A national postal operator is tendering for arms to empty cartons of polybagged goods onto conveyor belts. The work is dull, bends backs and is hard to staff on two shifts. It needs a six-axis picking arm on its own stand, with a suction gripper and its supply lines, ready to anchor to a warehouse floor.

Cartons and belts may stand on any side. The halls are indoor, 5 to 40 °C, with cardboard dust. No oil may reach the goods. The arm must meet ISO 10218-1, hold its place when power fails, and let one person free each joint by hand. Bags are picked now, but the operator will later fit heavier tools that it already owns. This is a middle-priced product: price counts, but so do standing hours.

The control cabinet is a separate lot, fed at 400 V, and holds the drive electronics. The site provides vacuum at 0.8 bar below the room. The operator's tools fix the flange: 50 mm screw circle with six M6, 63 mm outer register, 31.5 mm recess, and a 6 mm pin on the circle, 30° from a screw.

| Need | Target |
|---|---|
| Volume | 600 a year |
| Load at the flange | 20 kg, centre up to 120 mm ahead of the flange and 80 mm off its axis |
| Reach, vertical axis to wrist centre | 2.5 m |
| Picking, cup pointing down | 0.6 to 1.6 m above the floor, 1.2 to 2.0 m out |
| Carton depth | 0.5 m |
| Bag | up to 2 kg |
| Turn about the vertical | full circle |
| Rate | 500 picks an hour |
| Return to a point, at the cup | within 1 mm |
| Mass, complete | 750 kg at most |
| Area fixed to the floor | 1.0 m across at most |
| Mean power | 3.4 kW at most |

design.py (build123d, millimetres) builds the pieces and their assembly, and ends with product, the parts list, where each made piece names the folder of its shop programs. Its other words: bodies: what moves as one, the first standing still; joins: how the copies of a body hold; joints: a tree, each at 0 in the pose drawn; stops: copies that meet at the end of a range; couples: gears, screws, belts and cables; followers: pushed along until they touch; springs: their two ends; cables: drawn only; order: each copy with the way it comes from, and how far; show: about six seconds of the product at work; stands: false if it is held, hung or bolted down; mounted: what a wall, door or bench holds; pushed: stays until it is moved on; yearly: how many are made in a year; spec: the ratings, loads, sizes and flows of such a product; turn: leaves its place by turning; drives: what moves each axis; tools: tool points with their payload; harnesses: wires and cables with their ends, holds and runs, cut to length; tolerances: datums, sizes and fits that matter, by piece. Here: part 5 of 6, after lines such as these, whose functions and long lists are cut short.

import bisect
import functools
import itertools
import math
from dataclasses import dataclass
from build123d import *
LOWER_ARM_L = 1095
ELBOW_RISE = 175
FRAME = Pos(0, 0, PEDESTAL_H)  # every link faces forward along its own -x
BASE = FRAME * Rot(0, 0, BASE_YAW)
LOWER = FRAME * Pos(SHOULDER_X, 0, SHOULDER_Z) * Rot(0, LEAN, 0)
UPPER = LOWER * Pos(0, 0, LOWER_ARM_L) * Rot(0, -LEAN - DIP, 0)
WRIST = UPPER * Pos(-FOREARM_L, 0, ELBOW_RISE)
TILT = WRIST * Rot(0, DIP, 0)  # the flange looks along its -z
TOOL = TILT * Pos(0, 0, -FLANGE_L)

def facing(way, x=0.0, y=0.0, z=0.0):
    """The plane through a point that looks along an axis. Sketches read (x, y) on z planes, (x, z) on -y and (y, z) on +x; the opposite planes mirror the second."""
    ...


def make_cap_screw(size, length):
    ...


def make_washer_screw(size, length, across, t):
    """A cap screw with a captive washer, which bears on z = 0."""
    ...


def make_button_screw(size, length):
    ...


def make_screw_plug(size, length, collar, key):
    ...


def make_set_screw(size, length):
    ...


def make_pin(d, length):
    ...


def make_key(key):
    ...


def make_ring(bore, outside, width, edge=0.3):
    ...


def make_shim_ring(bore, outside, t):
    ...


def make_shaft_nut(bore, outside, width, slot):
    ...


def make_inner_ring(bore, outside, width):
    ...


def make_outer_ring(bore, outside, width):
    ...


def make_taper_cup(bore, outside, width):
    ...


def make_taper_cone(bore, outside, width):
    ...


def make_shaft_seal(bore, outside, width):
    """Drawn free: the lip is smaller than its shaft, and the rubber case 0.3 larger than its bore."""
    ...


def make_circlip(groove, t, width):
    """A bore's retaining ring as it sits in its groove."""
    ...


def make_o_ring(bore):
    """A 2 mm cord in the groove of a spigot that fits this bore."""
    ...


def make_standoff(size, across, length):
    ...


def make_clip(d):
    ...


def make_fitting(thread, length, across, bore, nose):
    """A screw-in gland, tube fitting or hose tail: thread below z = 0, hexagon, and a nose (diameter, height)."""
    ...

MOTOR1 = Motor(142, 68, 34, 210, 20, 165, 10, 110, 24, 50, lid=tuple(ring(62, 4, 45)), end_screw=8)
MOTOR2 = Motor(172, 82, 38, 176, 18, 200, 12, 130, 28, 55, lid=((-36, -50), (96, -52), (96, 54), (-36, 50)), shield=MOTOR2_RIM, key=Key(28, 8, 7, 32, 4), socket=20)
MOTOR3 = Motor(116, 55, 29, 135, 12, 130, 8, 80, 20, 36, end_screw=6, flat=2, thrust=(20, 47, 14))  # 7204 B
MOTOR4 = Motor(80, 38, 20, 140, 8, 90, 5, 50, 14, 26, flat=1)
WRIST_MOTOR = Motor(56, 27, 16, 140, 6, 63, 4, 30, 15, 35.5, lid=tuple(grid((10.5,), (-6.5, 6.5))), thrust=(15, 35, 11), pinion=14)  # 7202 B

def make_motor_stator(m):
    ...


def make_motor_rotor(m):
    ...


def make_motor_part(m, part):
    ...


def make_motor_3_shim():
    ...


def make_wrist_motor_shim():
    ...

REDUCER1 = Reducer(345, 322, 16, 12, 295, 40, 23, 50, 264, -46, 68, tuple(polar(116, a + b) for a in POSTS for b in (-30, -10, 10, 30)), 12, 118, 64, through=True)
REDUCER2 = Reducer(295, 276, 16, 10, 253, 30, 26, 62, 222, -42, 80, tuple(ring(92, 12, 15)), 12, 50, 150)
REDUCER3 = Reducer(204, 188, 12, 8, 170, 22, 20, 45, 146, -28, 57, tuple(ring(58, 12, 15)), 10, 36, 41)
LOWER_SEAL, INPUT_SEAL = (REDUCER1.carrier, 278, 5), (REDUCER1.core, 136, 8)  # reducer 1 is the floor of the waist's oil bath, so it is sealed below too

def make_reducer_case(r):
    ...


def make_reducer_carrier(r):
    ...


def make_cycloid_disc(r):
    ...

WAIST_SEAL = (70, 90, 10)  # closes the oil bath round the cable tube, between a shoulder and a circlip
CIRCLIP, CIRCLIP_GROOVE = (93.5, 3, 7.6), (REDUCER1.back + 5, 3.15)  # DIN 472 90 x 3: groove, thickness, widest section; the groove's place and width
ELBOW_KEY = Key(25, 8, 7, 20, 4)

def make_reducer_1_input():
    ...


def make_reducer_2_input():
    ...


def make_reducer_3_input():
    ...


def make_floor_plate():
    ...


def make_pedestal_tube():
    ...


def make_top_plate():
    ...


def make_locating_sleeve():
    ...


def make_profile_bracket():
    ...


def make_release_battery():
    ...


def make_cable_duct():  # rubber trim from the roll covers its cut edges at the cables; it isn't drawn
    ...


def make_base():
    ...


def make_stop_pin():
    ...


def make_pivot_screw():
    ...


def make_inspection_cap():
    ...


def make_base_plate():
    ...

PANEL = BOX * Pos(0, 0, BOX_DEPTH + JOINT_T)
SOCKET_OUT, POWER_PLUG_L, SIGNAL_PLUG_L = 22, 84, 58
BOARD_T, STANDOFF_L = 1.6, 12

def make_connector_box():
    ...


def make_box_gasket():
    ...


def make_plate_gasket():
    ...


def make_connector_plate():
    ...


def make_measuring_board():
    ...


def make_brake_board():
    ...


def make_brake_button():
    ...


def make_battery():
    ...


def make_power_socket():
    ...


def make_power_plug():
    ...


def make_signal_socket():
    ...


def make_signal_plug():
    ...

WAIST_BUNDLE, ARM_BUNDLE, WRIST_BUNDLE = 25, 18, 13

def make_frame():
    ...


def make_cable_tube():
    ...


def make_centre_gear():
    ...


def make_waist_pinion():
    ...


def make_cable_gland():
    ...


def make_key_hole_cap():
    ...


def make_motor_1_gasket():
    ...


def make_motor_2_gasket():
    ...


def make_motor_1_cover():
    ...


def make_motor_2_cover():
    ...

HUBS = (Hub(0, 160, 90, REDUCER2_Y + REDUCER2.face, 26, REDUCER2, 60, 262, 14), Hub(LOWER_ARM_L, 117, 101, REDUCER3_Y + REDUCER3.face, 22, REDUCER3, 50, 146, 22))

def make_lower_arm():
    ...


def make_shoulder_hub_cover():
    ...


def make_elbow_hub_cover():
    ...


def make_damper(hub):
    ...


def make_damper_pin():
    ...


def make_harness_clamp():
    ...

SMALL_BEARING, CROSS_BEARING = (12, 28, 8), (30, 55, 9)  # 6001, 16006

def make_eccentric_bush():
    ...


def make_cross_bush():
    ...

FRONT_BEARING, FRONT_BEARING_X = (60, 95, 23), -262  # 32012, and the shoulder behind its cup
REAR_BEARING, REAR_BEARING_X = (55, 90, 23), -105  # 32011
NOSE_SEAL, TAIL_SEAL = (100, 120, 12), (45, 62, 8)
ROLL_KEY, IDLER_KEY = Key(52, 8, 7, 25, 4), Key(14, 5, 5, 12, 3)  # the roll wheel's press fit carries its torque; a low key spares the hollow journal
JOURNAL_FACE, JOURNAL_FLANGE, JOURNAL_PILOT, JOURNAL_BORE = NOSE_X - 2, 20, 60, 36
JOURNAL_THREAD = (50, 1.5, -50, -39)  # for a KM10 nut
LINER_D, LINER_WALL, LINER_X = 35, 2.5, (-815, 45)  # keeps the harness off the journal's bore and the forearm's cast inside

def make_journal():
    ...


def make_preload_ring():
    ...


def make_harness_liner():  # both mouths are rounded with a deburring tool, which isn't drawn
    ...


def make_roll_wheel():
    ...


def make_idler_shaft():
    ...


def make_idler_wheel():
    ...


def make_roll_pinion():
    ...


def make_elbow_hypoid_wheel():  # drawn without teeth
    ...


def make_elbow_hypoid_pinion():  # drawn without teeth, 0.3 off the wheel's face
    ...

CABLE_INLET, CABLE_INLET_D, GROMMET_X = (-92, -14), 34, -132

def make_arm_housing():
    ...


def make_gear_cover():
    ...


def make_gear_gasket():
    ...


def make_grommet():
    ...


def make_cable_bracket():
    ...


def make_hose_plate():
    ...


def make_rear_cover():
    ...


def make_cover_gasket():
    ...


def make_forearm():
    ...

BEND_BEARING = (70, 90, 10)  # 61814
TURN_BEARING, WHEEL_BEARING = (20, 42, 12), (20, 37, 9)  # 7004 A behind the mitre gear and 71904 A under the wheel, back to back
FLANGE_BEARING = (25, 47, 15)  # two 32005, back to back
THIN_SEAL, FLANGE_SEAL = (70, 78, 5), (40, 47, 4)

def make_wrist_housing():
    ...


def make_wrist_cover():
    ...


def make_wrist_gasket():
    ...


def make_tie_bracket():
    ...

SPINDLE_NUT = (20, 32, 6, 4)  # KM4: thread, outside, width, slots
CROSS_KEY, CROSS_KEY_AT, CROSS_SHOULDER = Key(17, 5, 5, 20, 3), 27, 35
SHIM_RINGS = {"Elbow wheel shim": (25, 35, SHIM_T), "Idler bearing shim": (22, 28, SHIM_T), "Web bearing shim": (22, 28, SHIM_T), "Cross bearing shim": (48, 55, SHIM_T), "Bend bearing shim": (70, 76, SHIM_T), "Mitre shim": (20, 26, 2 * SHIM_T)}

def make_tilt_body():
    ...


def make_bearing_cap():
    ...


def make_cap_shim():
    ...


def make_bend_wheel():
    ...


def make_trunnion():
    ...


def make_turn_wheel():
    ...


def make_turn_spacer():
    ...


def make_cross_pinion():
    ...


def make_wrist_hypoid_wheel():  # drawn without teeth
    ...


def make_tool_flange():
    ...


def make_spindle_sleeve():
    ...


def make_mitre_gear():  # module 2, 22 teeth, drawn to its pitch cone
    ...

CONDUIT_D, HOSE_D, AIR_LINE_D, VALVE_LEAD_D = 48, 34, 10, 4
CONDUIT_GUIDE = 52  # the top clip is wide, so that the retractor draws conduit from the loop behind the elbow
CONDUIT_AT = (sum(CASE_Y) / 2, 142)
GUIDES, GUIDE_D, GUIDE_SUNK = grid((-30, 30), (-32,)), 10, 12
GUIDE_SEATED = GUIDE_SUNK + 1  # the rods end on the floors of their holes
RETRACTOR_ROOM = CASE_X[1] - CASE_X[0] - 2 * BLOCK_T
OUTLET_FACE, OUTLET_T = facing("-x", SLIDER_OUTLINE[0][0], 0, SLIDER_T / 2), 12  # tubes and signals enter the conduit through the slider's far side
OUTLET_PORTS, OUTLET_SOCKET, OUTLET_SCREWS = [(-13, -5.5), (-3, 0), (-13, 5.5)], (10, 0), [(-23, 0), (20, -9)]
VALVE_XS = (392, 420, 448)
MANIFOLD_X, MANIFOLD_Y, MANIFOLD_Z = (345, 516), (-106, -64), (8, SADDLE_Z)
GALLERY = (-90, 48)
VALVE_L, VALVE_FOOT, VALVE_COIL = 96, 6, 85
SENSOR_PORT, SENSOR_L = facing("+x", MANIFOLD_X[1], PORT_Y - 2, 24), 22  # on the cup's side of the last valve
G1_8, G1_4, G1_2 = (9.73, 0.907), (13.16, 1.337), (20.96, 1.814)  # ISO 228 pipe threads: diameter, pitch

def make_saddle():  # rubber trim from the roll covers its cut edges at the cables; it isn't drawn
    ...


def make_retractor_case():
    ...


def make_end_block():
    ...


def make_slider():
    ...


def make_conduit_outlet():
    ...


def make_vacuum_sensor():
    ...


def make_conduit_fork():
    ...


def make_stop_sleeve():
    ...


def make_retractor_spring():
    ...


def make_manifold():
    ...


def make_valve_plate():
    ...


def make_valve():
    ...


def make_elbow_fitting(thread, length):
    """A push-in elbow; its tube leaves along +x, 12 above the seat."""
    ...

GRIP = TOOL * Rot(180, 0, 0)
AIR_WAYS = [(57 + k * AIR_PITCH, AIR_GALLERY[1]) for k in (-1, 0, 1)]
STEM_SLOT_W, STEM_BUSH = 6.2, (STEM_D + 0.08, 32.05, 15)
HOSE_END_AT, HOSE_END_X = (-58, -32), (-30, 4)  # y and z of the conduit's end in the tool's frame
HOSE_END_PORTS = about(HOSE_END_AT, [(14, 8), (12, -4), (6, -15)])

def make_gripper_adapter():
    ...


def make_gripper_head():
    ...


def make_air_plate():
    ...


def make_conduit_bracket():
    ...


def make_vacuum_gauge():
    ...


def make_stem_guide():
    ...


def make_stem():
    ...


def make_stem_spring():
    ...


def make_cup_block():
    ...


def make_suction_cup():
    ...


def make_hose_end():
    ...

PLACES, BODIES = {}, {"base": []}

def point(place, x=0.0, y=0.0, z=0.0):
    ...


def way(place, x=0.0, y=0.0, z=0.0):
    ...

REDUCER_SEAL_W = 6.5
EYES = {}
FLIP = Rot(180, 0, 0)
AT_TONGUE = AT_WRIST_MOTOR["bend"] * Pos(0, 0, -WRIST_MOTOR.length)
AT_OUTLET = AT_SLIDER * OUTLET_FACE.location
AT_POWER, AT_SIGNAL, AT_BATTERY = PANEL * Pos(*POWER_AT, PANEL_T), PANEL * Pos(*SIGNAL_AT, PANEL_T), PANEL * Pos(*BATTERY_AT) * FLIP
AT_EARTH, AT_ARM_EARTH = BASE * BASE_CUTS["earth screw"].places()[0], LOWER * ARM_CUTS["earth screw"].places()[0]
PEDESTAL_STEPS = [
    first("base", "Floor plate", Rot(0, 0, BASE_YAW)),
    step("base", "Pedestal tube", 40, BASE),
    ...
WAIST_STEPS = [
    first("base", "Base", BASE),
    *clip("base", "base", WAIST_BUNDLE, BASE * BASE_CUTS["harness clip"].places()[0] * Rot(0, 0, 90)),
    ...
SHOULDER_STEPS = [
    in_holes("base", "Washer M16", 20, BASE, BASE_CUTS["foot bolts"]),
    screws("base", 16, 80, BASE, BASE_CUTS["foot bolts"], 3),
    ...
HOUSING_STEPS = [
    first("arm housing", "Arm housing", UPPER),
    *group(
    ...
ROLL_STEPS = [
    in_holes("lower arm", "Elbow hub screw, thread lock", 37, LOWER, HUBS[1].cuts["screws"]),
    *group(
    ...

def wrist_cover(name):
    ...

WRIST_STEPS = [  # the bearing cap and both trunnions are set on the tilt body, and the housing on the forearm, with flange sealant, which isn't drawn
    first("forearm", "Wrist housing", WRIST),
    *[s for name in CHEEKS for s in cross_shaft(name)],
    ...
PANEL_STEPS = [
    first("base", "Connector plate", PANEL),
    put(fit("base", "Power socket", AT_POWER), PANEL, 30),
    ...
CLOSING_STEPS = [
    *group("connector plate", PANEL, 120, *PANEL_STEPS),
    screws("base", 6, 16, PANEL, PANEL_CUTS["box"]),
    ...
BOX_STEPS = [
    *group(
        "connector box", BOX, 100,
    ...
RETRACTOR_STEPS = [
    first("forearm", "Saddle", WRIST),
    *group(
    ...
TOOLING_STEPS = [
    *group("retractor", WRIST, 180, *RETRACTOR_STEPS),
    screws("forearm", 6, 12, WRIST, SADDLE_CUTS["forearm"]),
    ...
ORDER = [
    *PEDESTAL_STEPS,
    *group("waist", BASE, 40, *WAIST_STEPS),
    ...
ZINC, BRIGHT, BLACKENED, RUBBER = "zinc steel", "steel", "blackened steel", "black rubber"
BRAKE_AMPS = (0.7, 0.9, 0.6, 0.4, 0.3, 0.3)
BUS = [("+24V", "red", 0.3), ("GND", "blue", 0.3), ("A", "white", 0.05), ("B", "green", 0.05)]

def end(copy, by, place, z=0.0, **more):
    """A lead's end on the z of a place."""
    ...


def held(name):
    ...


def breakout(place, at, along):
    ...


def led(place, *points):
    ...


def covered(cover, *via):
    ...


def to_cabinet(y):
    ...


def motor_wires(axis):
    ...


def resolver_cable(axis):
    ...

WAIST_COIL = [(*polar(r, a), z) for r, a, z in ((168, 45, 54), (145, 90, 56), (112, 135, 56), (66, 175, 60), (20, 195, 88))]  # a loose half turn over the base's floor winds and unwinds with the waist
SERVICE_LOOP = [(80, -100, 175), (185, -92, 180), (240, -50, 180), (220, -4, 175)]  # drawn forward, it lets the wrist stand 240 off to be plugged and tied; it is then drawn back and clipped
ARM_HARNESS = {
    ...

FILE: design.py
    "runs": [
        *[covered("ties", name, length, "trunk") for name, length in (("main power", 210), ("power", 210), ("brake supply", 210), ("brakes", 195), ("main resolvers", 195), ("wrist resolvers", 215))],
        covered("sleeve", "trunk", 51, "base", 715, *led(BASE, *WAIST_COIL, (0, 0, 140)), "waist", 18, "frame"),
        covered("sleeve", "frame", 430, *led(FRAME, (14, -40, 372), (70, -130, 420), (135, -165, 540)), "gland 1"),
        covered("sleeve", "frame", 365, *led(FRAME, (-8, -40, 368), (10, -130, 385), (35, -205, 460)), "gland 2"),
        *[[f"gland {axis}", length, f"{name} {axis}"] for axis, name, length in ((1, "motor", 95), (1, "resolver", 95), (2, "motor", 150), (2, "resolver", 160))],
        covered("sleeve", "frame", 190, *led(FRAME, (-6, 36, 362), (-10, 80, 315)), "deck", 525, *led(FRAME, (-30, 290, 305), (-95, 375, 390), (-160, 340, 475)), "shoulder"),
        covered("sleeve", "shoulder", 560, *led(LOWER, (0, 192, 70)), "arm 1", 254, "arm 2", 385, *led(LOWER, (0, 192, LOWER_ARM_L - 70)), "elbow"),
        covered("sleeve", "elbow", 635, *led(UPPER, (-25, 335, 10), (-110, 370, 38), (-205, 300, 70), (-223, 150, 76)), "nose"),
        covered("sleeve", "nose", 225, *led(UPPER, (-220, -70, 50), (-182, -92, -10)), "inlet", 225, *led(UPPER, (-45, *CABLE_INLET), (0, -113, 35)), "inner"),
        ["arm 1", 225, "arm earth"],
        ["trunk", 190, "box earth"],
        covered("ties", "inner", 34.5, "cover", 460, *led(UPPER, *SERVICE_LOOP), "roll"),
        covered("sleeve", "roll", 985, *led(UPPER, (0, 0, ELBOW_RISE), (JOURNAL_FACE, 0, ELBOW_RISE), (LINER_X[0], 0, ELBOW_RISE)), "wrist"),
        *[covered("sleeve", "cover", length, *led(UPPER, (70, y, 140), (205, y, 105)), f"{name} 3") for name, y, length in (("motor", -80, 300), ("resolver", -60, 320))],
        *[covered("sleeve", "cover", length, *led(UPPER, (70, y, 205), (163, y, 235)), f"{name} 4") for name, y, length in (("motor", -50, 275), ("resolver", -70, 270))],
        *[covered("sleeve", "wrist", length, *led(AT_TONGUE, (33, 20 * side, -66), (17, 22 * side, -54)), f"{name} 5") for name, side, length in (("motor", -1, 95), ("resolver", 1, 108))],
        *[["wrist", length, f"{name} 6"] for name, length in (("motor", 80), ("resolver", 85))],
    ],
    "wires": [
        *[wire for axis in range(1, 7) for wire in motor_wires(axis)],
        ["PE", "power.29", "arm earth.1", "AWG16 flex 600 V green-yellow"],
        ["PE", "power.30", "box earth.1", "AWG14 flex 600 V green-yellow"],
        *[[net, f"power.{24 + k}", f"brake supply.{k}", f"AWG18 600 V {colour}", sum(BRAKE_AMPS)] for k, (net, colour) in enumerate((("+24VB", "red"), ("LIFT", "orange"), ("0V", "blue"), ("0V", "blue")), 1)],
    ],
    "cables": [resolver_cable(axis) for axis in range(1, 7)],
}


def lead(name, kind, d, start, finish, *via, **more):
    """A harness of one cable or hose."""
    return {"name": name, "ends": {"a": start, "b": finish}, "runs": [["a", *via, "b"]], "cables": [{"kind": kind, "d": d, "from": "a", "to": "b"}], **more}


def fitting_end(piece, k):
    """Where a tube leaves a straight fitting or an elbow."""
    place = PLACES[piece][k - 1]
    return end(f"{piece}-{k}", "fitting", place * facing("+x", 18, 0, 12).location) if "elbow" in piece else end(f"{piece}-{k}", "fitting", place, 22)


AIR_COLOURS = ("yellow", "green", "red")
HARNESSES = [
    ARM_HARNESS,
    {
        "name": "Bus",
        "after": "Measuring board-1",
        "ends": {"socket": end("Signal socket-1", "solder", AT_SIGNAL * FLIP, 16, pitch=3), "board": {"board": "Measuring board-1", "ref": "J1"}},
        "runs": [covered("twisted", "socket", 120, *led(PANEL, (48, 132, -62)), "board")],
        "wires": [[net, f"socket.{k}", f"board.{k}", f"AWG24 {colour}", amps] for k, (net, colour, amps) in enumerate(BUS, 1)],
    },
    {
        "name": "Battery lead",
        "after": "Measuring board-1",
        "ends": {"pack": end("Battery-1", "lead", AT_BATTERY * facing("+x", 26, 0, 46).location, pitch=2), "board": {"board": "Measuring board-1", "ref": "J4"}},
        "runs": [["pack", 55, "board"]],
        "wires": [["BAT", "pack.1", "board.1", "AWG24 red", 0.1], ["GND", "pack.2", "board.2", "AWG24 black", 0.1]],
    },
    lead("Floor power", "grey motor cable", 22, end("Power socket-1", "heavy-duty", AT_POWER, SOCKET_OUT + POWER_PLUG_L, drawn="Power plug-1"), to_cabinet(-60), 1240, *led(BASE, (562, -45, 92), (530, -70, 45), (450, -90, 22), (400, -95, -90), (420, -70, -620))),
    lead("Floor signal", "signal cable", 10, end("Signal socket-1", "M23", AT_SIGNAL, SOCKET_OUT + SIGNAL_PLUG_L, drawn="Signal plug-1"), to_cabinet(30), 1130, *led(BASE, (525, 68, 90), (450, 55, -30), (440, 40, -620))),
    {
        "name": "Earth",
        "ends": {"base": {"on": "Earth screw-2", "by": "ring M6", "at": point(AT_EARTH), "out": way(BASE, x=1), "row": way(BASE, z=1)}, "cabinet": to_cabinet(70)},
        "runs": [["base", 1320, *led(BASE, (385, 112, 202), (481, 112, 134), (525, 108, 50), (440, 88, -30), (435, 75, -620)), "cabinet"]],
        "wires": [["PE", "base.1", "cabinet.1", "6 mm2 green-yellow"]],
    },
    lead("Oil hose", "black rubber hose 13x7", WRIST_BUNDLE, fitting_end("Oil hose fitting", 1), fitting_end("Drain coupling", 1), 345, *led(FRAME, (155, -160, 285), (95, -170, 325), (35, -115, 360))),
    *[lead(f"Valve air {k}", f"{colour} PU hose 6x4", 6, fitting_end("Push-in elbow", k), end("Conduit outlet-1", "fitting", AT_OUTLET * Pos(*port), OUTLET_T), length, *led(WRIST, (x, 50, 84), (x + 15, 125, 100)), after="Push-in elbow-3") for k, (colour, x, port, length) in enumerate(zip(AIR_COLOURS, VALVE_XS, OUTLET_PORTS, (360, 360, 385)), 1)],
    *[lead(f"Head air {k}", f"{colour} PU hose 10x7", AIR_LINE_D, end("Hose end-1", "fitting", TOOL * facing("+x", HOSE_END_X[1], *port).location), fitting_end("Push-in fitting", k), length) for k, (colour, port, length) in enumerate(zip(AIR_COLOURS, HOSE_END_PORTS, (140, 125, 114)), 1)],
    *[lead(f"Cup air {k}", f"{colour} PU hose 10x7", AIR_LINE_D, fitting_end("Push-in fitting", 3 + k), fitting_end("Push-in fitting", 6 + k), 455, *led(GRIP, (x + 2, 30, 330), (x - 46, 34, 500))) for k, (colour, (x, _)) in enumerate(zip(AIR_COLOURS, AIR_WAYS), 1)],
    {
        "name": "Valves",
        "ends": {
            **{f"valve {k}": end(f"Valve-{k}", "lead", place * Pos(0, VALVE_COIL), VALVE_L, pitch=2) for k, place in enumerate(PLACES["Valve"], 1)},
            "sensor": end("Vacuum sensor-1", "lead", WRIST * SENSOR_PORT.location, SENSOR_L, pitch=2),
            "splice": {"by": "splice", "body": "forearm", "pitch": 4, **breakout(WRIST, (409, 16, -78), (-0.3, 1, 0.2))},
            "cell": end("Conduit outlet-1", "M12 4", AT_OUTLET * Pos(*OUTLET_SOCKET), OUTLET_T),
        },
        "holds": {"fork": breakout(WRIST, (420, -20, -85), (-0.3, 1, 0.2)), "clip": held("valve lead")},
        "runs": [
            *[[f"valve {k}", length, "fork"] for k, length in enumerate((80, 75, 80), 1)],
            ["sensor", 215, *led(WRIST, (548, -70, -10), (480, -62, -70)), "fork"],
            ["fork", 39, "splice"],
            covered("sleeve", "splice", 115, *led(WRIST, (385, 55, -60)), "clip", 295, *led(WRIST, (385, 130, 100), (430, 130, 150)), "cell"),
        ],
        "wires": [
            *[[net, f"valve {k}.{pin}", f"splice.{pin}", "AWG24 flex black", 0.2] for k in (1, 2, 3) for pin, net in ((1, "VALVES"), (2, "0V"))],
            ["VALVES", "splice.1", "cell.4", "AWG22 flex black", 0.6],
            ["0V", "splice.2", "cell.3", "AWG22 flex blue", 0.6],
            ["+24VS", "sensor.1", "cell.1", "AWG24 flex brown", 0.02],
            ["VACUUM", "sensor.2", "cell.2", "AWG24 flex white", 0.02],
        ],
    },
]


def dressed(d, finish, *legs):
    """An outer hose of the dress pack, through legs of (body, place, points)."""
    through = [(body, Vector(point(place, *p))) for body, place, *points in legs for p in points]
    headings = [(through[min(k + 1, len(through) - 1)][1] - through[max(k - 1, 0)][1]).normalized() for k in range(len(through))]
    return {"d": d, "finish": finish, "through": [[body, list(p), list(heading)] for (body, p), heading in zip(through, headings)]}


def eye(name, sign):
    body, _, place = EYES[name]
    return body, place, *[(0, sign * y, 0) for y in (-30, 0, 30)]


def inside(legs, dy):
    """The way of a line that runs in the conduit, beside its middle."""
    return [(body, place, *[(x, y + dy, z) for x, y, z in points]) for body, place, *points in legs]


def window_way(port):
    """From inside the conduit, through the slider's window, to the back of the outlet."""
    u, v = port
    return "slider", AT_OUTLET, (u, -80, -41 - v), (u, -35, -41 - v), (u, 0.7 * v - 8, -33 - 0.7 * v), (u, v, -14), (u, v, 0)


FRONT_CONDUIT = [
    ("flange", TOOL, (-10, *HOSE_END_AT), (-50, *HOSE_END_AT), (-125, -58, -35)),
    ("tilt body", TILT, (-185, -56, -88)),
    ("forearm", WRIST, (-162, -50, -34), (-99, -46, 42), (-16, -36, 112), (90, *CONDUIT_AT), (160, *CONDUIT_AT)),
    ("slider", WRIST, (480, *CONDUIT_AT)),
]
REAR_CONDUIT = [
    ("forearm", WRIST, (550, *CONDUIT_AT)),
    ("arm housing", UPPER, (-550, -48, 290), (-418, -82, 243), (-292, -115, 241), (-165, -134, 307), (-60, -122, 404), (6, -100, 428), (80, -66, 416)),
    eye("top conduit", 1),
    ("arm housing", UPPER, (112, 130, 418), (130, 280, 270), (135, 295, -20)),
    eye("arm conduit 2", -1),
    eye("arm conduit 1", -1),
    ("frame", FRAME, (-120, 310, 660), (-290, 305, 540), (-395, 300, 373), (-499, 300, 289), (-542, 300, 175), (-500, 300, 74), (-397, 300, 19)),
    ("base", FRAME, (-277, 320, 0), (-130, 360, -90)),
    eye("pedestal conduit", -1),
    ("base", EYES["pedestal conduit"][2], (0, -560, 0)),
]
DRESS_PACK = [  # the ranges are the bare arm's; with conduit and vacuum hose fitted, the cell keeps waist and wrist within their slack
    dressed(CONDUIT_D, RUBBER, *FRONT_CONDUIT, *REAR_CONDUIT),
    *[dressed(6, f"{colour} plastic", *inside(FRONT_CONDUIT[:-1], dy), window_way(port)) for colour, dy, port in zip(AIR_COLOURS, (8, 0, -8), OUTLET_PORTS)],  # vacuum tubes, from the hose end to the conduit outlet
    dressed(6, RUBBER, ("slider", AT_OUTLET, (*OUTLET_SOCKET, 0), (*OUTLET_SOCKET, -12)), ("slider", WRIST, (512, *CONDUIT_AT)), *REAR_CONDUIT),  # valve and sensor cable, from the conduit outlet to the cell
    dressed(
        HOSE_D, "#b9a98c plastic",
        ("forearm", WRIST, (MANIFOLD_X[1] + 8, *GALLERY), (565, *GALLERY)),
        ("arm housing", UPPER, (-612, -62, 244), (-567, 4, 285), (-535, 12, 360), (-472, 14, 458), (-383, 26, 507), (-225, 30, 501), (-85, 20, 470), (-15, 22, 425)),
        eye("top hose", 1),
        ("arm housing", UPPER, (10, 190, 390), (60, 290, 250), (78, 290, 0), (10, 285, -95)),
        eye("arm hose 2", 1),
        eye("arm hose 1", 1),
        ("frame", FRAME, (-190, 270, 730), (-305, 270, 636), (-434, 230, 564), (-495, 230, 448), (-458, 230, 317), (-333, 205, 199)),
        ("base", FRAME, (-268, 215, 104), (-270, 240, 10)),
        eye("pedestal hose", -1),
        ("base", EYES["pedestal hose"][2], (0, -660, 0)),
    ),
]


if __name__ == "__main__":
    floor_plate = make_floor_plate()
    pedestal_tube = make_pedestal_tube()
    top_plate = make_top_plate()
    profile_bracket = make_profile_bracket()
    cable_duct = make_cable_duct()
    locating_sleeve = make_locating_sleeve()
    base = make_base()
    base_plate = make_base_plate()
    stop_pin = make_stop_pin()
    connector_box = make_connector_box()
    connector_plate = make_connector_plate()
    box_gasket = make_box_gasket()
    plate_gasket = make_plate_gasket()
    measuring_board = make_measuring_board()
    brake_board = make_brake_board()
    frame = make_frame()
    cable_tube = make_cable_tube()
    centre_gear = make_centre_gear()
    waist_pinion = make_waist_pinion()
    motor_1_cover = make_motor_1_cover()
    motor_2_cover = make_motor_2_cover()
    motor_1_gasket = make_motor_1_gasket()
    motor_2_gasket = make_motor_2_gasket()
    lower_arm = make_lower_arm()
    damper_pin = make_damper_pin()
    shoulder_hub_cover = make_shoulder_hub_cover()
    elbow_hub_cover = make_elbow_hub_cover()
    arm_housing = make_arm_housing()
    journal = make_journal()
    preload_ring = make_preload_ring()
    harness_liner = make_harness_liner()
    small_bush = make_eccentric_bush()
    roll_wheel = make_roll_wheel()
    idler_shaft = make_idler_shaft()
    idler_wheel = make_idler_wheel()
    roll_pinion = make_roll_pinion()
    gear_cover = make_gear_cover()
    gear_gasket = make_gear_gasket()
    cable_bracket = make_cable_bracket()
    tie_bracket = make_tie_bracket()
    cover_gasket = make_cover_gasket()
    rear_cover = make_rear_cover()
    hose_plate = make_hose_plate()
    forearm = make_forearm()
    wrist_housing = make_wrist_housing()
    wrist_gasket = make_wrist_gasket()
    wrist_cover = make_wrist_cover()
    motor_3_shim = make_motor_3_shim()
    wrist_motor_shim = make_wrist_motor_shim()
    cap_shim = make_cap_shim()
    cross_pinion = make_cross_pinion()
    cross_bush = make_cross_bush()
    tilt_body = make_tilt_body()
    bend_wheel = make_bend_wheel()
    trunnion = make_trunnion()
    turn_wheel = make_turn_wheel()
    turn_spacer = make_turn_spacer()
    bearing_cap = make_bearing_cap()
    spindle_sleeve = make_spindle_sleeve()
    tool_flange = make_tool_flange()
    saddle = make_saddle()
    retractor_case = make_retractor_case()
    end_block = make_end_block()
    slider = make_slider()
    conduit_fork = make_conduit_fork()
    stop_sleeve = make_stop_sleeve()
    retractor_spring = make_retractor_spring()
    manifold = make_manifold()
    valve_plate = make_valve_plate()
    gripper_adapter = make_gripper_adapter()
    gripper_head = make_gripper_head()
    air_plate = make_air_plate()
    conduit_bracket = make_conduit_bracket()
    stem_guide = make_stem_guide()
    stem_spring = make_stem_spring()
    stem = make_stem()
    cup_block = make_cup_block()
    reducer_1_case = make_reducer_case(REDUCER1)
    reducer_1_carrier = make_reducer_carrier(REDUCER1)
    reducer_1_cycloid_disc = make_cycloid_disc(REDUCER1)
    reducer_1_input = make_reducer_1_input()
    reducer_1_main_bearing = make_ring(*REDUCER1.race)
    reducer_1_seal = make_shaft_seal(REDUCER1.carrier, REDUCER1.race[1], REDUCER_SEAL_W)
    reducer_1_lower_seal = make_shaft_seal(*LOWER_SEAL)
    reducer_1_input_seal = make_shaft_seal(*INPUT_SEAL)
    reducer_1_o_ring = make_o_ring(REDUCER1.body)
    reducer_1_output_o_ring = make_o_ring(REDUCER1.output_ring[0])
    reducer_2_case = make_reducer_case(REDUCER2)
    reducer_2_carrier = make_reducer_carrier(REDUCER2)
    reducer_2_cycloid_disc = make_cycloid_disc(REDUCER2)
    reducer_2_input = make_reducer_2_input()
    reducer_2_main_bearing = make_ring(*REDUCER2.race)
    reducer_2_seal = make_shaft_seal(REDUCER2.carrier, REDUCER2.race[1], REDUCER_SEAL_W)
    reducer_2_o_ring = make_o_ring(REDUCER2.body)
    reducer_2_output_o_ring = make_o_ring(REDUCER2.output_ring[0])
    reducer_3_case = make_reducer_case(REDUCER3)
    reducer_3_carrier = make_reducer_carrier(REDUCER3)
    reducer_3_cycloid_disc = make_cycloid_disc(REDUCER3)
    reducer_3_input = make_reducer_3_input()
    reducer_3_main_bearing = make_ring(*REDUCER3.race)
    reducer_3_seal = make_shaft_seal(REDUCER3.carrier, REDUCER3.race[1], REDUCER_SEAL_W)
    reducer_3_o_ring = make_o_ring(REDUCER3.body)
    reducer_3_output_o_ring = make_o_ring(REDUCER3.output_ring[0])
    motor_1_stator = make_motor_stator(MOTOR1)
    motor_1_rotor = make_motor_rotor(MOTOR1)
    motor_1_brake = make_motor_part(MOTOR1, "brake")
    motor_1_resolver = make_motor_part(MOTOR1, "resolver")
    motor_1_o_ring = make_o_ring(MOTOR1.spigot)
    motor_2_stator = make_motor_stator(MOTOR2)
    motor_2_rotor = make_motor_rotor(MOTOR2)
    motor_2_brake = make_motor_part(MOTOR2, "brake")
    motor_2_resolver = make_motor_part(MOTOR2, "resolver")
    motor_2_o_ring = make_o_ring(MOTOR2.spigot)
    motor_3_stator = make_motor_stator(MOTOR3)
    motor_3_rotor = make_motor_rotor(MOTOR3)
    motor_3_brake = make_motor_part(MOTOR3, "brake")
    motor_3_resolver = make_motor_part(MOTOR3, "resolver")
    motor_3_o_ring = make_o_ring(MOTOR3.spigot)
    motor_3_thrust_bearing = make_ring(*MOTOR3.thrust)
    motor_4_stator = make_motor_stator(MOTOR4)
    motor_4_rotor = make_motor_rotor(MOTOR4)
    motor_4_brake = make_motor_part(MOTOR4, "brake")
    motor_4_resolver = make_motor_part(MOTOR4, "resolver")
    motor_4_o_ring = make_o_ring(MOTOR4.spigot)
    wrist_motor_stator = make_motor_stator(WRIST_MOTOR)
    wrist_motor_rotor = make_motor_rotor(WRIST_MOTOR)
    wrist_motor_brake = make_motor_part(WRIST_MOTOR, "brake")
    wrist_motor_resolver = make_motor_part(WRIST_MOTOR, "resolver")
    wrist_motor_o_ring = make_o_ring(WRIST_MOTOR.spigot)
    wrist_motor_thrust_bearing = make_ring(*WRIST_MOTOR.thrust)
    idler_bearing_outer_ring = make_outer_ring(*SMALL_BEARING)
    idler_bearing_inner_ring = make_inner_ring(*SMALL_BEARING)
    cross_bearing_outer_ring = make_outer_ring(*CROSS_BEARING)
    cross_bearing_inner_ring = make_inner_ring(*CROSS_BEARING)
    web_bearing_outer_ring = make_outer_ring(*SMALL_BEARING)
    web_bearing_inner_ring = make_inner_ring(*SMALL_BEARING)
    bend_bearing_outer_ring = make_outer_ring(*BEND_BEARING)
    bend_bearing_inner_ring = make_inner_ring(*BEND_BEARING)
    turn_bearing_outer_ring = make_outer_ring(*TURN_BEARING)
    turn_bearing_inner_ring = make_inner_ring(*TURN_BEARING)
    wheel_bearing_outer_ring = make_outer_ring(*WHEEL_BEARING)
    wheel_bearing_inner_ring = make_inner_ring(*WHEEL_BEARING)

    flange_bearing_outer_ring = make_taper_cup(*FLANGE_BEARING)
    flange_bearing_inner_ring = make_taper_cone(*FLANGE_BEARING)
    front_bearing_cup = make_taper_cup(*FRONT_BEARING)
    front_bearing_cone = make_taper_cone(*FRONT_BEARING)
    rear_bearing_cup = make_taper_cup(*REAR_BEARING)
    rear_bearing_cone = make_taper_cone(*REAR_BEARING)
    thin_seal = make_shaft_seal(*THIN_SEAL)
    waist_seal = make_shaft_seal(*WAIST_SEAL)
    waist_circlip = make_circlip(*CIRCLIP)
    nose_seal = make_shaft_seal(*NOSE_SEAL)
    tail_seal = make_shaft_seal(*TAIL_SEAL)
    flange_seal = make_shaft_seal(*FLANGE_SEAL)
    elbow_hypoid_wheel = make_elbow_hypoid_wheel()
    elbow_hypoid_pinion = make_elbow_hypoid_pinion()
    wrist_hypoid_wheel = make_wrist_hypoid_wheel()
    mitre_gear = make_mitre_gear()
    shaft_nut = make_shaft_nut(JOURNAL_THREAD[0], 70, 11, 6)
    spindle_nut = make_shaft_nut(*SPINDLE_NUT)
    roll_key = make_key(ROLL_KEY)
    elbow_key = make_key(ELBOW_KEY)
    idler_key = make_key(IDLER_KEY)
    cross_key = make_key(CROSS_KEY)
    elbow_wheel_shim = make_shim_ring(*SHIM_RINGS["Elbow wheel shim"])
    web_bearing_shim = make_shim_ring(*SHIM_RINGS["Web bearing shim"])
    idler_bearing_shim = make_shim_ring(*SHIM_RINGS["Idler bearing shim"])
    cross_bearing_shim = make_shim_ring(*SHIM_RINGS["Cross bearing shim"])
    bend_bearing_shim = make_shim_ring(*SHIM_RINGS["Bend bearing shim"])
    mitre_shim = make_shim_ring(*SHIM_RINGS["Mitre shim"])
    shoulder_damper = make_damper(HUBS[0])
    elbow_damper = make_damper(HUBS[1])
    inspection_cap = make_inspection_cap()
    oil_plug = make_screw_plug(12, 12, 17, 6)
    level_plug = make_screw_plug(10, 5, 14, 5)
    drain_coupling = make_pin(WRIST_BUNDLE, 22)
    oil_hose_fitting = make_fitting(12, 10, 17, 7, (14, 22))
    cable_gland = make_cable_gland()
    key_hole_cap = make_key_hole_cap()
    harness_clamp = make_harness_clamp()
    p_clip_4 = make_clip(VALVE_LEAD_D)
    p_clip_13 = make_clip(WRIST_BUNDLE)
    p_clip_18 = make_clip(ARM_BUNDLE)
    p_clip_25 = make_clip(WAIST_BUNDLE)
    p_clip_34 = make_clip(HOSE_D)
    p_clip_48 = make_clip(CONDUIT_D)
    p_clip_52 = make_clip(CONDUIT_GUIDE)
    power_socket = make_power_socket()
    power_plug = make_power_plug()
    signal_socket = make_signal_socket()
    signal_plug = make_signal_plug()
    battery = make_battery()
    release_battery = make_release_battery()
    brake_button = make_brake_button()
    standoff = make_standoff(3, 5.5, STANDOFF_L)
    guide_rod = make_pin(GUIDE_D, RETRACTOR_ROOM + 2 * GUIDE_SEATED)
    valve = make_valve()
    hose_tail = make_fitting(G1_2[0], 12, 27, 14, (25, 40))
    push_in_elbow = make_elbow_fitting(G1_8[0], 6)
    push_in_fitting = make_fitting(G1_8[0], 6, 16, 6, (15.5, 22))
    hose_end = make_hose_end()
    blanking_plug = make_screw_plug(G1_8[0], 5, 14, 5)
    vacuum_gauge = make_vacuum_gauge()
    conduit_outlet = make_conduit_outlet()
    vacuum_sensor = make_vacuum_sensor()
    stem_bush = make_ring(*STEM_BUSH)
    cup_fitting = make_fitting(G1_4[0], 9, 17, 6, (11, 14))
    suction_cup = make_suction_cup()
    gallery_plug = make_set_screw(6, 5)
    dowel_5x30 = make_pin(5, 30)
    dowel_6x16 = make_pin(6, 16)
    dowel_6x20 = make_pin(6, 20)
    dowel_6x40 = make_pin(6, 40)
    taper_plug = make_set_screw(10, 8)
    grommet = make_grommet()
    set_screw = make_set_screw(4, 5)
    nut_m6 = make_standoff(6, 10, 5.2)
    pivot_screw = make_pivot_screw()
    shoulder_hub_screw = make_washer_screw(12, 45, 24, 2.5)
    elbow_hub_screw = make_washer_screw(10, 35, 20, 2)
    carrier_screw = make_washer_screw(12, 130, 19, 1.5)
    journal_screw = make_washer_screw(8, 35, 14, 1)
    washer_m16 = make_ring(17, 30, 3)
    earth_washer = make_ring(6.4, 11, 1.6, 0.1)
    earth_screw = make_cap_screw(6, 10)
    washer_m5 = make_ring(5.3, 15, 1.2, 0.1)
    wide_washer_m6 = make_ring(6.6, 22, 2)
    wide_washer_m8 = make_ring(9, 28, 3)
    button_screw_m3x8 = make_button_screw(3, 8)
    button_screw_m4x10 = make_button_screw(4, 10)
    button_screw_m4x12 = make_button_screw(4, 12)
    button_screw_m5x12 = make_button_screw(5, 12)
    button_screw_m6x10 = make_button_screw(6, 10)
    button_screw_m6x12 = make_button_screw(6, 12)
    cap_screw_m3x6 = make_cap_screw(3, 6)
    cap_screw_m3x12 = make_cap_screw(3, 12)
    cap_screw_m4x8 = make_cap_screw(4, 8)
    cap_screw_m4x14 = make_cap_screw(4, 14)
    cap_screw_m4x20 = make_cap_screw(4, 20)
    cap_screw_m4x30 = make_cap_screw(4, 30)
    cap_screw_m5x10 = make_cap_screw(5, 10)
    cap_screw_m5x12 = make_cap_screw(5, 12)
    cap_screw_m5x16 = make_cap_screw(5, 16)
    cap_screw_m5x20 = make_cap_screw(5, 20)
    cap_screw_m5x30 = make_cap_screw(5, 30)
    cap_screw_m5x35 = make_cap_screw(5, 35)
    cap_screw_m5x55 = make_cap_screw(5, 55)
    cap_screw_m5x65 = make_cap_screw(5, 65)
    cap_screw_m6x10 = make_cap_screw(6, 10)
    cap_screw_m6x12 = make_cap_screw(6, 12)
    cap_screw_m6x16 = make_cap_screw(6, 16)
    cap_screw_m6x20 = make_cap_screw(6, 20)
    cap_screw_m6x30 = make_cap_screw(6, 30)
    cap_screw_m6x35 = make_cap_screw(6, 35)
    cap_screw_m8x20 = make_cap_screw(8, 20)
    cap_screw_m8x25 = make_cap_screw(8, 25)
    cap_screw_m8x35 = make_cap_screw(8, 35)
    cap_screw_m8x90 = make_cap_screw(8, 90)
    cap_screw_m10x35 = make_cap_screw(10, 35)
    cap_screw_m10x40 = make_cap_screw(10, 40)
    cap_screw_m10x100 = make_cap_screw(10, 100)
    cap_screw_m12x30 = make_cap_screw(12, 30)
    cap_screw_m12x35 = make_cap_screw(12, 35)
    cap_screw_m12x40 = make_cap_screw(12, 40)
    cap_screw_m16x80 = make_cap_screw(16, 80)
    assembly = Compound(children=[
        *[place * floor_plate for place in PLACES["Floor plate"]],  # Floor plate
        *[place * pedestal_tube for place in PLACES["Pedestal tube"]],  # Pedestal tube
        *[place * top_plate for place in PLACES["Top plate"]],  # Top plate
        *[place * profile_bracket for place in PLACES["Profile bracket"]],  # Profile bracket
        *[place * cable_duct for place in PLACES["Cable duct"]],  # Cable duct
        *[place * locating_sleeve for place in PLACES["Locating sleeve"]],  # Locating sleeve
        *[place * base for place in PLACES["Base"]],  # Base
        *[place * base_plate for place in PLACES["Base plate"]],  # Base plate
        *[place * stop_pin for place in PLACES["Stop pin"]],  # Stop pin
        *[place * connector_box for place in PLACES["Connector box"]],  # Connector box
        *[place * connector_plate for place in PLACES["Connector plate"]],  # Connector plate
        *[place * box_gasket for place in PLACES["Box gasket"]],  # Box gasket
        *[place * plate_gasket for place in PLACES["Plate gasket"]],  # Plate gasket
        *[place * measuring_board for place in PLACES["Measuring board"]],  # Measuring board
        *[place * brake_board for place in PLACES["Brake board"]],  # Brake board
        *[place * frame for place in PLACES["Frame"]],  # Frame
        *[place * cable_tube for place in PLACES["Cable tube"]],  # Cable tube
        *[place * centre_gear for place in PLACES["Centre gear"]],  # Centre gear
        *[place * waist_pinion for place in PLACES["Waist pinion"]],  # Waist pinion
        *[place * motor_1_cover for place in PLACES["Motor 1 cover"]],  # Motor 1 cover
        *[place * motor_2_cover for place in PLACES["Motor 2 cover"]],  # Motor 2 cover
        *[place * motor_1_gasket for place in PLACES["Motor 1 gasket"]],  # Motor 1 gasket
        *[place * motor_2_gasket for place in PLACES["Motor 2 gasket"]],  # Motor 2 gasket
        *[place * lower_arm for place in PLACES["Lower arm"]],  # Lower arm
        *[place * damper_pin for place in PLACES["Damper pin"]],  # Damper pin
        *[place * shoulder_hub_cover for place in PLACES["Shoulder hub cover"]],  # Shoulder hub cover
        *[place * elbow_hub_cover for place in PLACES["Elbow hub cover"]],  # Elbow hub cover
        *[place * arm_housing for place in PLACES["Arm housing"]],  # Arm housing
        *[place * journal for place in PLACES["Journal"]],  # Journal
        *[place * preload_ring for place in PLACES["Preload ring"]],  # Preload ring
        *[place * harness_liner for place in PLACES["Harness liner"]],  # Harness liner
        *[place * small_bush for place in PLACES["Eccentric bush"]],  # Eccentric bush
        *[place * roll_wheel for place in PLACES["Roll wheel"]],  # Roll wheel
        *[place * idler_shaft for place in PLACES["Idler shaft"]],  # Idler shaft
        *[place * idler_wheel for place in PLACES["Idler wheel"]],  # Idler wheel
        *[place * roll_pinion for place in PLACES["Roll pinion"]],  # Roll pinion
        *[place * gear_cover for place in PLACES["Gear cover"]],  # Gear cover
        *[place * gear_gasket for place in PLACES["Gear gasket"]],  # Gear gasket
        *[place * cable_bracket for place in PLACES["Cable bracket"]],  # Cable bracket
        *[place * tie_bracket for place in PLACES["Tie bracket"]],  # Tie bracket
        *[place * cover_gasket for place in PLACES["Cover gasket"]],  # Cover gasket
        *[place * rear_cover for place in PLACES["Rear cover"]],  # Rear cover
        *[place * hose_plate for place in PLACES["Hose plate"]],  # Hose plate
        *[place * forearm for place in PLACES["Forearm"]],  # Forearm
        *[place * wrist_housing for place in PLACES["Wrist housing"]],  # Wrist housing
        *[place * wrist_gasket for place in PLACES["Wrist gasket"]],  # Wrist gasket
        *[place * wrist_cover for place in PLACES["Wrist cover"]],  # Wrist cover
        *[place * motor_3_shim for place in PLACES["Motor 3 shim"]],  # Motor 3 shim
        *[place * wrist_motor_shim for place in PLACES["Wrist motor shim"]],  # Wrist motor shim
        *[place * cap_shim for place in PLACES["Cap shim"]],  # Cap shim
        *[place * cross_pinion for place in PLACES["Cross pinion"]],  # Cross pinion
        *[place * cross_bush for place in PLACES["Cross bush"]],  # Cross bush
        *[place * tilt_body for place in PLACES["Tilt body"]],  # Tilt body
        *[place * bend_wheel for place in PLACES["Bend wheel"]],  # Bend wheel
        *[place * trunnion for place in PLACES["Trunnion"]],  # Trunnion
        *[place * turn_wheel for place in PLACES["Turn wheel"]],  # Turn wheel
        *[place * turn_spacer for place in PLACES["Turn spacer"]],  # Turn spacer
        *[place * bearing_cap for place in PLACES["Bearing cap"]],  # Bearing cap
        *[place * spindle_sleeve for place in PLACES["Spindle sleeve"]],  # Spindle sleeve
        *[place * tool_flange for place in PLACES["Tool flange"]],  # Tool flange
        *[place * saddle for place in PLACES["Saddle"]],  # Saddle
        *[place * retractor_case for place in PLACES["Retractor case"]],  # Retractor case
        *[place * end_block for place in PLACES["End block"]],  # End block
        *[place * slider for place in PLACES["Slider"]],  # Slider
        *[place * conduit_fork for place in PLACES["Conduit fork"]],  # Conduit fork
        *[place * stop_sleeve for place in PLACES["Stop sleeve"]],  # Stop sleeve
        *[place * retractor_spring for place in PLACES["Retractor spring"]],  # Retractor spring
        *[place * manifold for place in PLACES["Manifold"]],  # Manifold
        *[place * valve_plate for place in PLACES["Valve plate"]],  # Valve plate
        *[place * gripper_adapter for place in PLACES["Gripper adapter"]],  # Gripper adapter
        *[place * gripper_head for place in PLACES["Gripper head"]],  # Gripper head
        *[place * air_plate for place in PLACES["Air plate"]],  # Air plate
        *[place * conduit_bracket for place in PLACES["Conduit bracket"]],  # Conduit bracket
        *[place * stem_guide for place in PLACES["Stem guide"]],  # Stem guide
        *[place * stem_spring for place in PLACES["Stem spring"]],  # Stem spring
        *[place * stem for place in PLACES["Stem"]],  # Stem
        *[place * cup_block for place in PLACES["Cup block"]],  # Cup block
        *[place * reducer_1_case for place in PLACES["Reducer 1 case"]],  # Reducer 1 case
        *[place * reducer_1_carrier for place in PLACES["Reducer 1 carrier"]],  # Reducer 1 carrier
        *[place * reducer_1_cycloid_disc for place in PLACES["Reducer 1 cycloid disc"]],  # Reducer 1 cycloid disc
        *[place * reducer_1_input for place in PLACES["Reducer 1 input"]],  # Reducer 1 input
        *[place * reducer_1_main_bearing for place in PLACES["Reducer 1 main bearing"]],  # Reducer 1 main bearing
        *[place * reducer_1_seal for place in PLACES["Reducer 1 seal"]],  # Reducer 1 seal
        *[place * reducer_1_lower_seal for place in PLACES["Reducer 1 lower seal"]],  # Reducer 1 lower seal
        *[place * reducer_1_input_seal for place in PLACES["Reducer 1 input seal"]],  # Reducer 1 input seal
        *[place * reducer_1_o_ring for place in PLACES["Reducer 1 O-ring"]],  # Reducer 1 O-ring
        *[place * reducer_1_output_o_ring for place in PLACES["Reducer 1 output O-ring"]],  # Reducer 1 output O-ring
        *[place * reducer_2_case for place in PLACES["Reducer 2 case"]],  # Reducer 2 case
        *[place * reducer_2_carrier for place in PLACES["Reducer 2 carrier"]],  # Reducer 2 carrier
        *[place * reducer_2_cycloid_disc for place in PLACES["Reducer 2 cycloid disc"]],  # Reducer 2 cycloid disc
        *[place * reducer_2_input for place in PLACES["Reducer 2 input"]],  # Reducer 2 input
        *[place * reducer_2_main_bearing for place in PLACES["Reducer 2 main bearing"]],  # Reducer 2 main bearing
        *[place * reducer_2_seal for place in PLACES["Reducer 2 seal"]],  # Reducer 2 seal
        *[place * reducer_2_o_ring for place in PLACES["Reducer 2 O-ring"]],  # Reducer 2 O-ring
        *[place * reducer_2_output_o_ring for place in PLACES["Reducer 2 output O-ring"]],  # Reducer 2 output O-ring
        *[place * reducer_3_case for place in PLACES["Reducer 3 case"]],  # Reducer 3 case
        *[place * reducer_3_carrier for place in PLACES["Reducer 3 carrier"]],  # Reducer 3 carrier
        *[place * reducer_3_cycloid_disc for place in PLACES["Reducer 3 cycloid disc"]],  # Reducer 3 cycloid disc
        *[place * reducer_3_input for place in PLACES["Reducer 3 input"]],  # Reducer 3 input
        *[place * reducer_3_main_bearing for place in PLACES["Reducer 3 main bearing"]],  # Reducer 3 main bearing
        *[place * reducer_3_seal for place in PLACES["Reducer 3 seal"]],  # Reducer 3 seal
        *[place * reducer_3_o_ring for place in PLACES["Reducer 3 O-ring"]],  # Reducer 3 O-ring
        *[place * reducer_3_output_o_ring for place in PLACES["Reducer 3 output O-ring"]],  # Reducer 3 output O-ring
        *[place * motor_1_stator for place in PLACES["Motor 1 stator"]],  # Motor 1 stator
        *[place * motor_1_rotor for place in PLACES["Motor 1 rotor"]],  # Motor 1 rotor
        *[place * motor_1_brake for place in PLACES["Motor 1 brake"]],  # Motor 1 brake
        *[place * motor_1_resolver for place in PLACES["Motor 1 resolver"]],  # Motor 1 resolver
        *[place * motor_1_o_ring for place in PLACES["Motor 1 O-ring"]],  # Motor 1 O-ring
        *[place * motor_2_stator for place in PLACES["Motor 2 stator"]],  # Motor 2 stator
        *[place * motor_2_rotor for place in PLACES["Motor 2 rotor"]],  # Motor 2 rotor
        *[place * motor_2_brake for place in PLACES["Motor 2 brake"]],  # Motor 2 brake
        *[place * motor_2_resolver for place in PLACES["Motor 2 resolver"]],  # Motor 2 resolver
        *[place * motor_2_o_ring for place in PLACES["Motor 2 O-ring"]],  # Motor 2 O-ring
        *[place * motor_3_stator for place in PLACES["Motor 3 stator"]],  # Motor 3 stator
        *[place * motor_3_rotor for place in PLACES["Motor 3 rotor"]],  # Motor 3 rotor
        *[place * motor_3_brake for place in PLACES["Motor 3 brake"]],  # Motor 3 brake
        *[place * motor_3_resolver for place in PLACES["Motor 3 resolver"]],  # Motor 3 resolver
        *[place * motor_3_o_ring for place in PLACES["Motor 3 O-ring"]],  # Motor 3 O-ring
        *[place * motor_3_thrust_bearing for place in PLACES["Motor 3 thrust bearing"]],  # Motor 3 thrust bearing
        *[place * motor_4_stator for place in PLACES["Motor 4 stator"]],  # Motor 4 stator
        *[place * motor_4_rotor for place in PLACES["Motor 4 rotor"]],  # Motor 4 rotor
        *[place * motor_4_brake for place in PLACES["Motor 4 brake"]],  # Motor 4 brake
        *[place * motor_4_resolver for place in PLACES["Motor 4 resolver"]],  # Motor 4 resolver
        *[place * motor_4_o_ring for place in PLACES["Motor 4 O-ring"]],  # Motor 4 O-ring
        *[place * wrist_motor_stator for place in PLACES["Wrist motor stator"]],  # Wrist motor stator
        *[place * wrist_motor_rotor for place in PLACES["Wrist motor rotor"]],  # Wrist motor rotor
        *[place * wrist_motor_brake for place in PLACES["Wrist motor brake"]],  # Wrist motor brake
        *[place * wrist_motor_resolver for place in PLACES["Wrist motor resolver"]],  # Wrist motor resolver
        *[place * wrist_motor_o_ring for place in PLACES["Wrist motor O-ring"]],  # Wrist motor O-ring
        *[place * wrist_motor_thrust_bearing for place in PLACES["Wrist motor thrust bearing"]],  # Wrist motor thrust bearing
        *[place * idler_bearing_outer_ring for place in PLACES["Idler bearing outer ring"]],  # Idler bearing outer ring
        *[place * idler_bearing_inner_ring for place in PLACES["Idler bearing inner ring"]],  # Idler bearing inner ring
        *[place * cross_bearing_outer_ring for place in PLACES["Cross bearing outer ring"]],  # Cross bearing outer ring
        *[place * cross_bearing_inner_ring for place in PLACES["Cross bearing inner ring"]],  # Cross bearing inner ring
        *[place * web_bearing_outer_ring for place in PLACES["Web bearing outer ring"]],  # Web bearing outer ring
        *[place * web_bearing_inner_ring for place in PLACES["Web bearing inner ring"]],  # Web bearing inner ring
        *[place * bend_bearing_outer_ring for place in PLACES["Bend bearing outer ring"]],  # Bend bearing outer ring
        *[place * bend_bearing_inner_ring for place in PLACES["Bend bearing inner ring"]],  # Bend bearing inner ring
        *[place * turn_bearing_outer_ring for place in PLACES["Turn bearing outer ring"]],  # Turn bearing outer ring
        *[place * turn_bearing_inner_ring for place in PLACES["Turn bearing inner ring"]],  # Turn bearing inner ring
        *[place * wheel_bearing_outer_ring for place in PLACES["Wheel bearing outer ring"]],  # Wheel bearing outer ring
        *[place * wheel_bearing_inner_ring for place in PLACES["Wheel bearing inner ring"]],  # Wheel bearing inner ring
        *[place * flange_bearing_outer_ring for place in PLACES["Flange bearing outer ring"]],  # Flange bearing outer ring
        *[place * flange_bearing_inner_ring for place in PLACES["Flange bearing inner ring"]],  # Flange bearing inner ring
        *[place * front_bearing_cup for place in PLACES["Front bearing cup"]],  # Front bearing cup
        *[place * front_bearing_cone for place in PLACES["Front bearing cone"]],  # Front bearing cone
        *[place * rear_bearing_cup for place in PLACES["Rear bearing cup"]],  # Rear bearing cup
        *[place * rear_bearing_cone for place in PLACES["Rear bearing cone"]],  # Rear bearing cone
        *[place * thin_seal for place in PLACES["Thin seal"]],  # Thin seal
        *[place * waist_seal for place in PLACES["Waist seal"]],  # Waist seal
        *[place * waist_circlip for place in PLACES["Waist circlip"]],  # Waist circlip
        *[place * nose_seal for place in PLACES["Nose seal"]],  # Nose seal
        *[place * tail_seal for place in PLACES["Tail seal"]],  # Tail seal
        *[place * flange_seal for place in PLACES["Flange seal"]],  # Flange seal
        *[place * elbow_hypoid_wheel for place in PLACES["Elbow hypoid wheel"]],  # Elbow hypoid wheel
        *[place * elbow_hypoid_pinion for place in PLACES["Elbow hypoid pinion"]],  # Elbow hypoid pinion
        *[place * wrist_hypoid_wheel for place in PLACES["Wrist hypoid wheel"]],  # Wrist hypoid wheel
        *[place * mitre_gear for place in PLACES["Mitre gear"]],  # Mitre gear
        *[place * shaft_nut for place in PLACES["Shaft nut"]],  # Shaft nut
        *[place * spindle_nut for place in PLACES["Spindle nut"]],  # Spindle nut
        *[place * roll_key for place in PLACES["Roll key"]],  # Roll key
        *[place * elbow_key for place in PLACES["Elbow key"]],  # Elbow key
        *[place * idler_key for place in PLACES["Idler key"]],  # Idler key
        *[place * cross_key for place in PLACES["Cross key"]],  # Cross key
        *[place * elbow_wheel_shim for place in PLACES["Elbow wheel shim"]],  # Elbow wheel shim
        *[place * web_bearing_shim for place in PLACES["Web bearing shim"]],  # Web bearing shim
        *[place * idler_bearing_shim for place in PLACES["Idler bearing shim"]],  # Idler bearing shim
        *[place * cross_bearing_shim for place in PLACES["Cross bearing shim"]],  # Cross bearing shim
        *[place * bend_bearing_shim for place in PLACES["Bend bearing shim"]],  # Bend bearing shim
        *[place * mitre_shim for place in PLACES["Mitre shim"]],  # Mitre shim
        *[place * shoulder_damper for place in PLACES["Shoulder damper"]],  # Shoulder damper
        *[place * elbow_damper for place in PLACES["Elbow damper"]],  # Elbow damper
        *[place * inspection_cap for place in PLACES["Inspection cap"]],  # Inspection cap
        *[place * oil_plug for place in PLACES["Oil plug"]],  # Oil plug
        *[place * level_plug for place in PLACES["Level plug"]],  # Level plug
        *[place * drain_coupling for place in PLACES["Drain coupling"]],  # Drain coupling
        *[place * oil_hose_fitting for place in PLACES["Oil hose fitting"]],  # Oil hose fitting
        *[place * cable_gland for place in PLACES["Cable gland"]],  # Cable gland
        *[place * key_hole_cap for place in PLACES["Key hole cap"]],  # Key hole cap
        *[place * harness_clamp for place in PLACES["Harness clamp"]],  # Harness clamp
        *[place * p_clip_4 for place in PLACES["P-clip 4"]],  # P-clip 4
        *[place * p_clip_13 for place in PLACES["P-clip 13"]],  # P-clip 13
        *[place * p_clip_18 for place in PLACES["P-clip 18"]],  # P-clip 18
        *[place * p_clip_25 for place in PLACES["P-clip 25"]],  # P-clip 25
        *[place * p_clip_34 for place in PLACES["P-clip 34"]],  # P-clip 34
        *[place * p_clip_48 for place in PLACES["P-clip 48"]],  # P-clip 48
        *[place * p_clip_52 for place in PLACES["P-clip 52"]],  # P-clip 52
        *[place * power_socket for place in PLACES["Power socket"]],  # Power socket
        *[place * power_plug for place in PLACES["Power plug"]],  # Power plug
        *[place * signal_socket for place in PLACES["Signal socket"]],  # Signal socket
        *[place * signal_plug for place in PLACES["Signal plug"]],  # Signal plug
        *[place * battery for place in PLACES["Battery"]],  # Battery
        *[place * release_battery for place in PLACES["Release battery"]],  # Release battery
        *[place * brake_button for place in PLACES["Brake button"]],  # Brake button
        *[place * standoff for place in PLACES["Standoff"]],  # Standoff
        *[place * guide_rod for place in PLACES["Guide rod"]],  # Guide rod
        *[place * valve for place in PLACES["Valve"]],  # Valve
        *[place * hose_tail for place in PLACES["Hose tail"]],  # Hose tail
        *[place * push_in_elbow for place in PLACES["Push-in elbow"]],  # Push-in elbow
        *[place * push_in_fitting for place in PLACES["Push-in fitting"]],  # Push-in fitting
        *[place * hose_end for place in PLACES["Hose end"]],  # Hose end
        *[place * blanking_plug for place in PLACES["Blanking plug"]],  # Blanking plug
        *[place * vacuum_gauge for place in PLACES["Vacuum gauge"]],  # Vacuum gauge
        *[place * conduit_outlet for place in PLACES["Conduit outlet"]],  # Conduit outlet
        *[place * vacuum_sensor for place in PLACES["Vacuum sensor"]],  # Vacuum sensor
        *[place * stem_bush for place in PLACES["Stem bush"]],  # Stem bush
        *[place * cup_fitting for place in PLACES["Cup fitting"]],  # Cup fitting
        *[place * suction_cup for place in PLACES["Suction cup"]],  # Suction cup
        *[place * gallery_plug for place in PLACES["Gallery plug"]],  # Gallery plug
        *[place * dowel_5x30 for place in PLACES["Dowel 5x30"]],  # Dowel 5x30
        *[place * dowel_6x16 for place in PLACES["Dowel 6x16"]],  # Dowel 6x16
        *[place * dowel_6x20 for place in PLACES["Dowel 6x20"]],  # Dowel 6x20
        *[place * dowel_6x40 for place in PLACES["Dowel 6x40"]],  # Dowel 6x40
        *[place * taper_plug for place in PLACES["Taper plug"]],  # Taper plug
        *[place * grommet for place in PLACES["Grommet"]],  # Grommet
        *[place * set_screw for place in PLACES["Set screw"]],  # Set screw
        *[place * nut_m6 for place in PLACES["Nut M6"]],  # Nut M6
        *[place * pivot_screw for place in PLACES["Pivot screw, thread lock"]],  # Pivot screw, thread lock
        *[place * shoulder_hub_screw for place in PLACES["Shoulder hub screw, thread lock"]],  # Shoulder hub screw, thread lock
        *[place * elbow_hub_screw for place in PLACES["Elbow hub screw, thread lock"]],  # Elbow hub screw, thread lock
        *[place * carrier_screw for place in PLACES["Carrier screw, thread lock"]],  # Carrier screw, thread lock
        *[place * journal_screw for place in PLACES["Journal screw, thread lock"]],  # Journal screw, thread lock
        *[place * washer_m16 for place in PLACES["Washer M16"]],  # Washer M16
        *[place * earth_washer for place in PLACES["Earth washer"]],  # Earth washer
        *[place * earth_screw for place in PLACES["Earth screw"]],  # Earth screw
        *[place * washer_m5 for place in PLACES["Washer M5"]],  # Washer M5
        *[place * wide_washer_m6 for place in PLACES["Wide washer M6"]],  # Wide washer M6
        *[place * wide_washer_m8 for place in PLACES["Wide washer M8"]],  # Wide washer M8
        *[place * button_screw_m3x8 for place in PLACES["Button screw M3x8"]],  # Button screw M3x8
        *[place * button_screw_m4x10 for place in PLACES["Button screw M4x10, thread lock"]],  # Button screw M4x10, thread lock
        *[place * button_screw_m4x12 for place in PLACES["Button screw M4x12, thread lock"]],  # Button screw M4x12, thread lock
        *[place * button_screw_m5x12 for place in PLACES["Button screw M5x12, thread lock"]],  # Button screw M5x12, thread lock
        *[place * button_screw_m6x10 for place in PLACES["Button screw M6x10, thread lock"]],  # Button screw M6x10, thread lock
        *[place * button_screw_m6x12 for place in PLACES["Button screw M6x12, thread lock"]],  # Button screw M6x12, thread lock
        *[place * cap_screw_m3x6 for place in PLACES["Cap screw M3x6"]],  # Cap screw M3x6
        *[place * cap_screw_m3x12 for place in PLACES["Cap screw M3x12"]],  # Cap screw M3x12
        *[place * cap_screw_m4x8 for place in PLACES["Cap screw M4x8, thread lock"]],  # Cap screw M4x8, thread lock
        *[place * cap_screw_m4x14 for place in PLACES["Cap screw M4x14, thread lock"]],  # Cap screw M4x14, thread lock
        *[place * cap_screw_m4x20 for place in PLACES["Cap screw M4x20, thread lock"]],  # Cap screw M4x20, thread lock
        *[place * cap_screw_m4x30 for place in PLACES["Cap screw M4x30, thread lock"]],  # Cap screw M4x30, thread lock
        *[place * cap_screw_m5x10 for place in PLACES["Cap screw M5x10, thread lock"]],  # Cap screw M5x10, thread lock
        *[place * cap_screw_m5x12 for place in PLACES["Cap screw M5x12, thread lock"]],  # Cap screw M5x12, thread lock
        *[place * cap_screw_m5x16 for place in PLACES["Cap screw M5x16, thread lock"]],  # Cap screw M5x16, thread lock
        *[place * cap_screw_m5x20 for place in PLACES["Cap screw M5x20, thread lock"]],  # Cap screw M5x20, thread lock
        *[place * cap_screw_m5x30 for place in PLACES["Cap screw M5x30, thread lock"]],  # Cap screw M5x30, thread lock
        *[place * cap_screw_m5x35 for place in PLACES["Cap screw M5x35, thread lock"]],  # Cap screw M5x35, thread lock
        *[place * cap_screw_m5x55 for place in PLACES["Cap screw M5x55, thread lock"]],  # Cap screw M5x55, thread lock
        *[place * cap_screw_m5x65 for place in PLACES["Cap screw M5x65, thread lock"]],  # Cap screw M5x65, thread lock

        *[place * cap_screw_m6x10 for place in PLACES["Cap screw M6x10, thread lock"]],  # Cap screw M6x10, thread lock
        *[place * cap_screw_m6x12 for place in PLACES["Cap screw M6x12, thread lock"]],  # Cap screw M6x12, thread lock
        *[place * cap_screw_m6x16 for place in PLACES["Cap screw M6x16, thread lock"]],  # Cap screw M6x16, thread lock
        *[place * cap_screw_m6x20 for place in PLACES["Cap screw M6x20, thread lock"]],  # Cap screw M6x20, thread lock
        *[place * cap_screw_m6x30 for place in PLACES["Cap screw M6x30, thread lock"]],  # Cap screw M6x30, thread lock
        *[place * cap_screw_m6x35 for place in PLACES["Cap screw M6x35, thread lock"]],  # Cap screw M6x35, thread lock
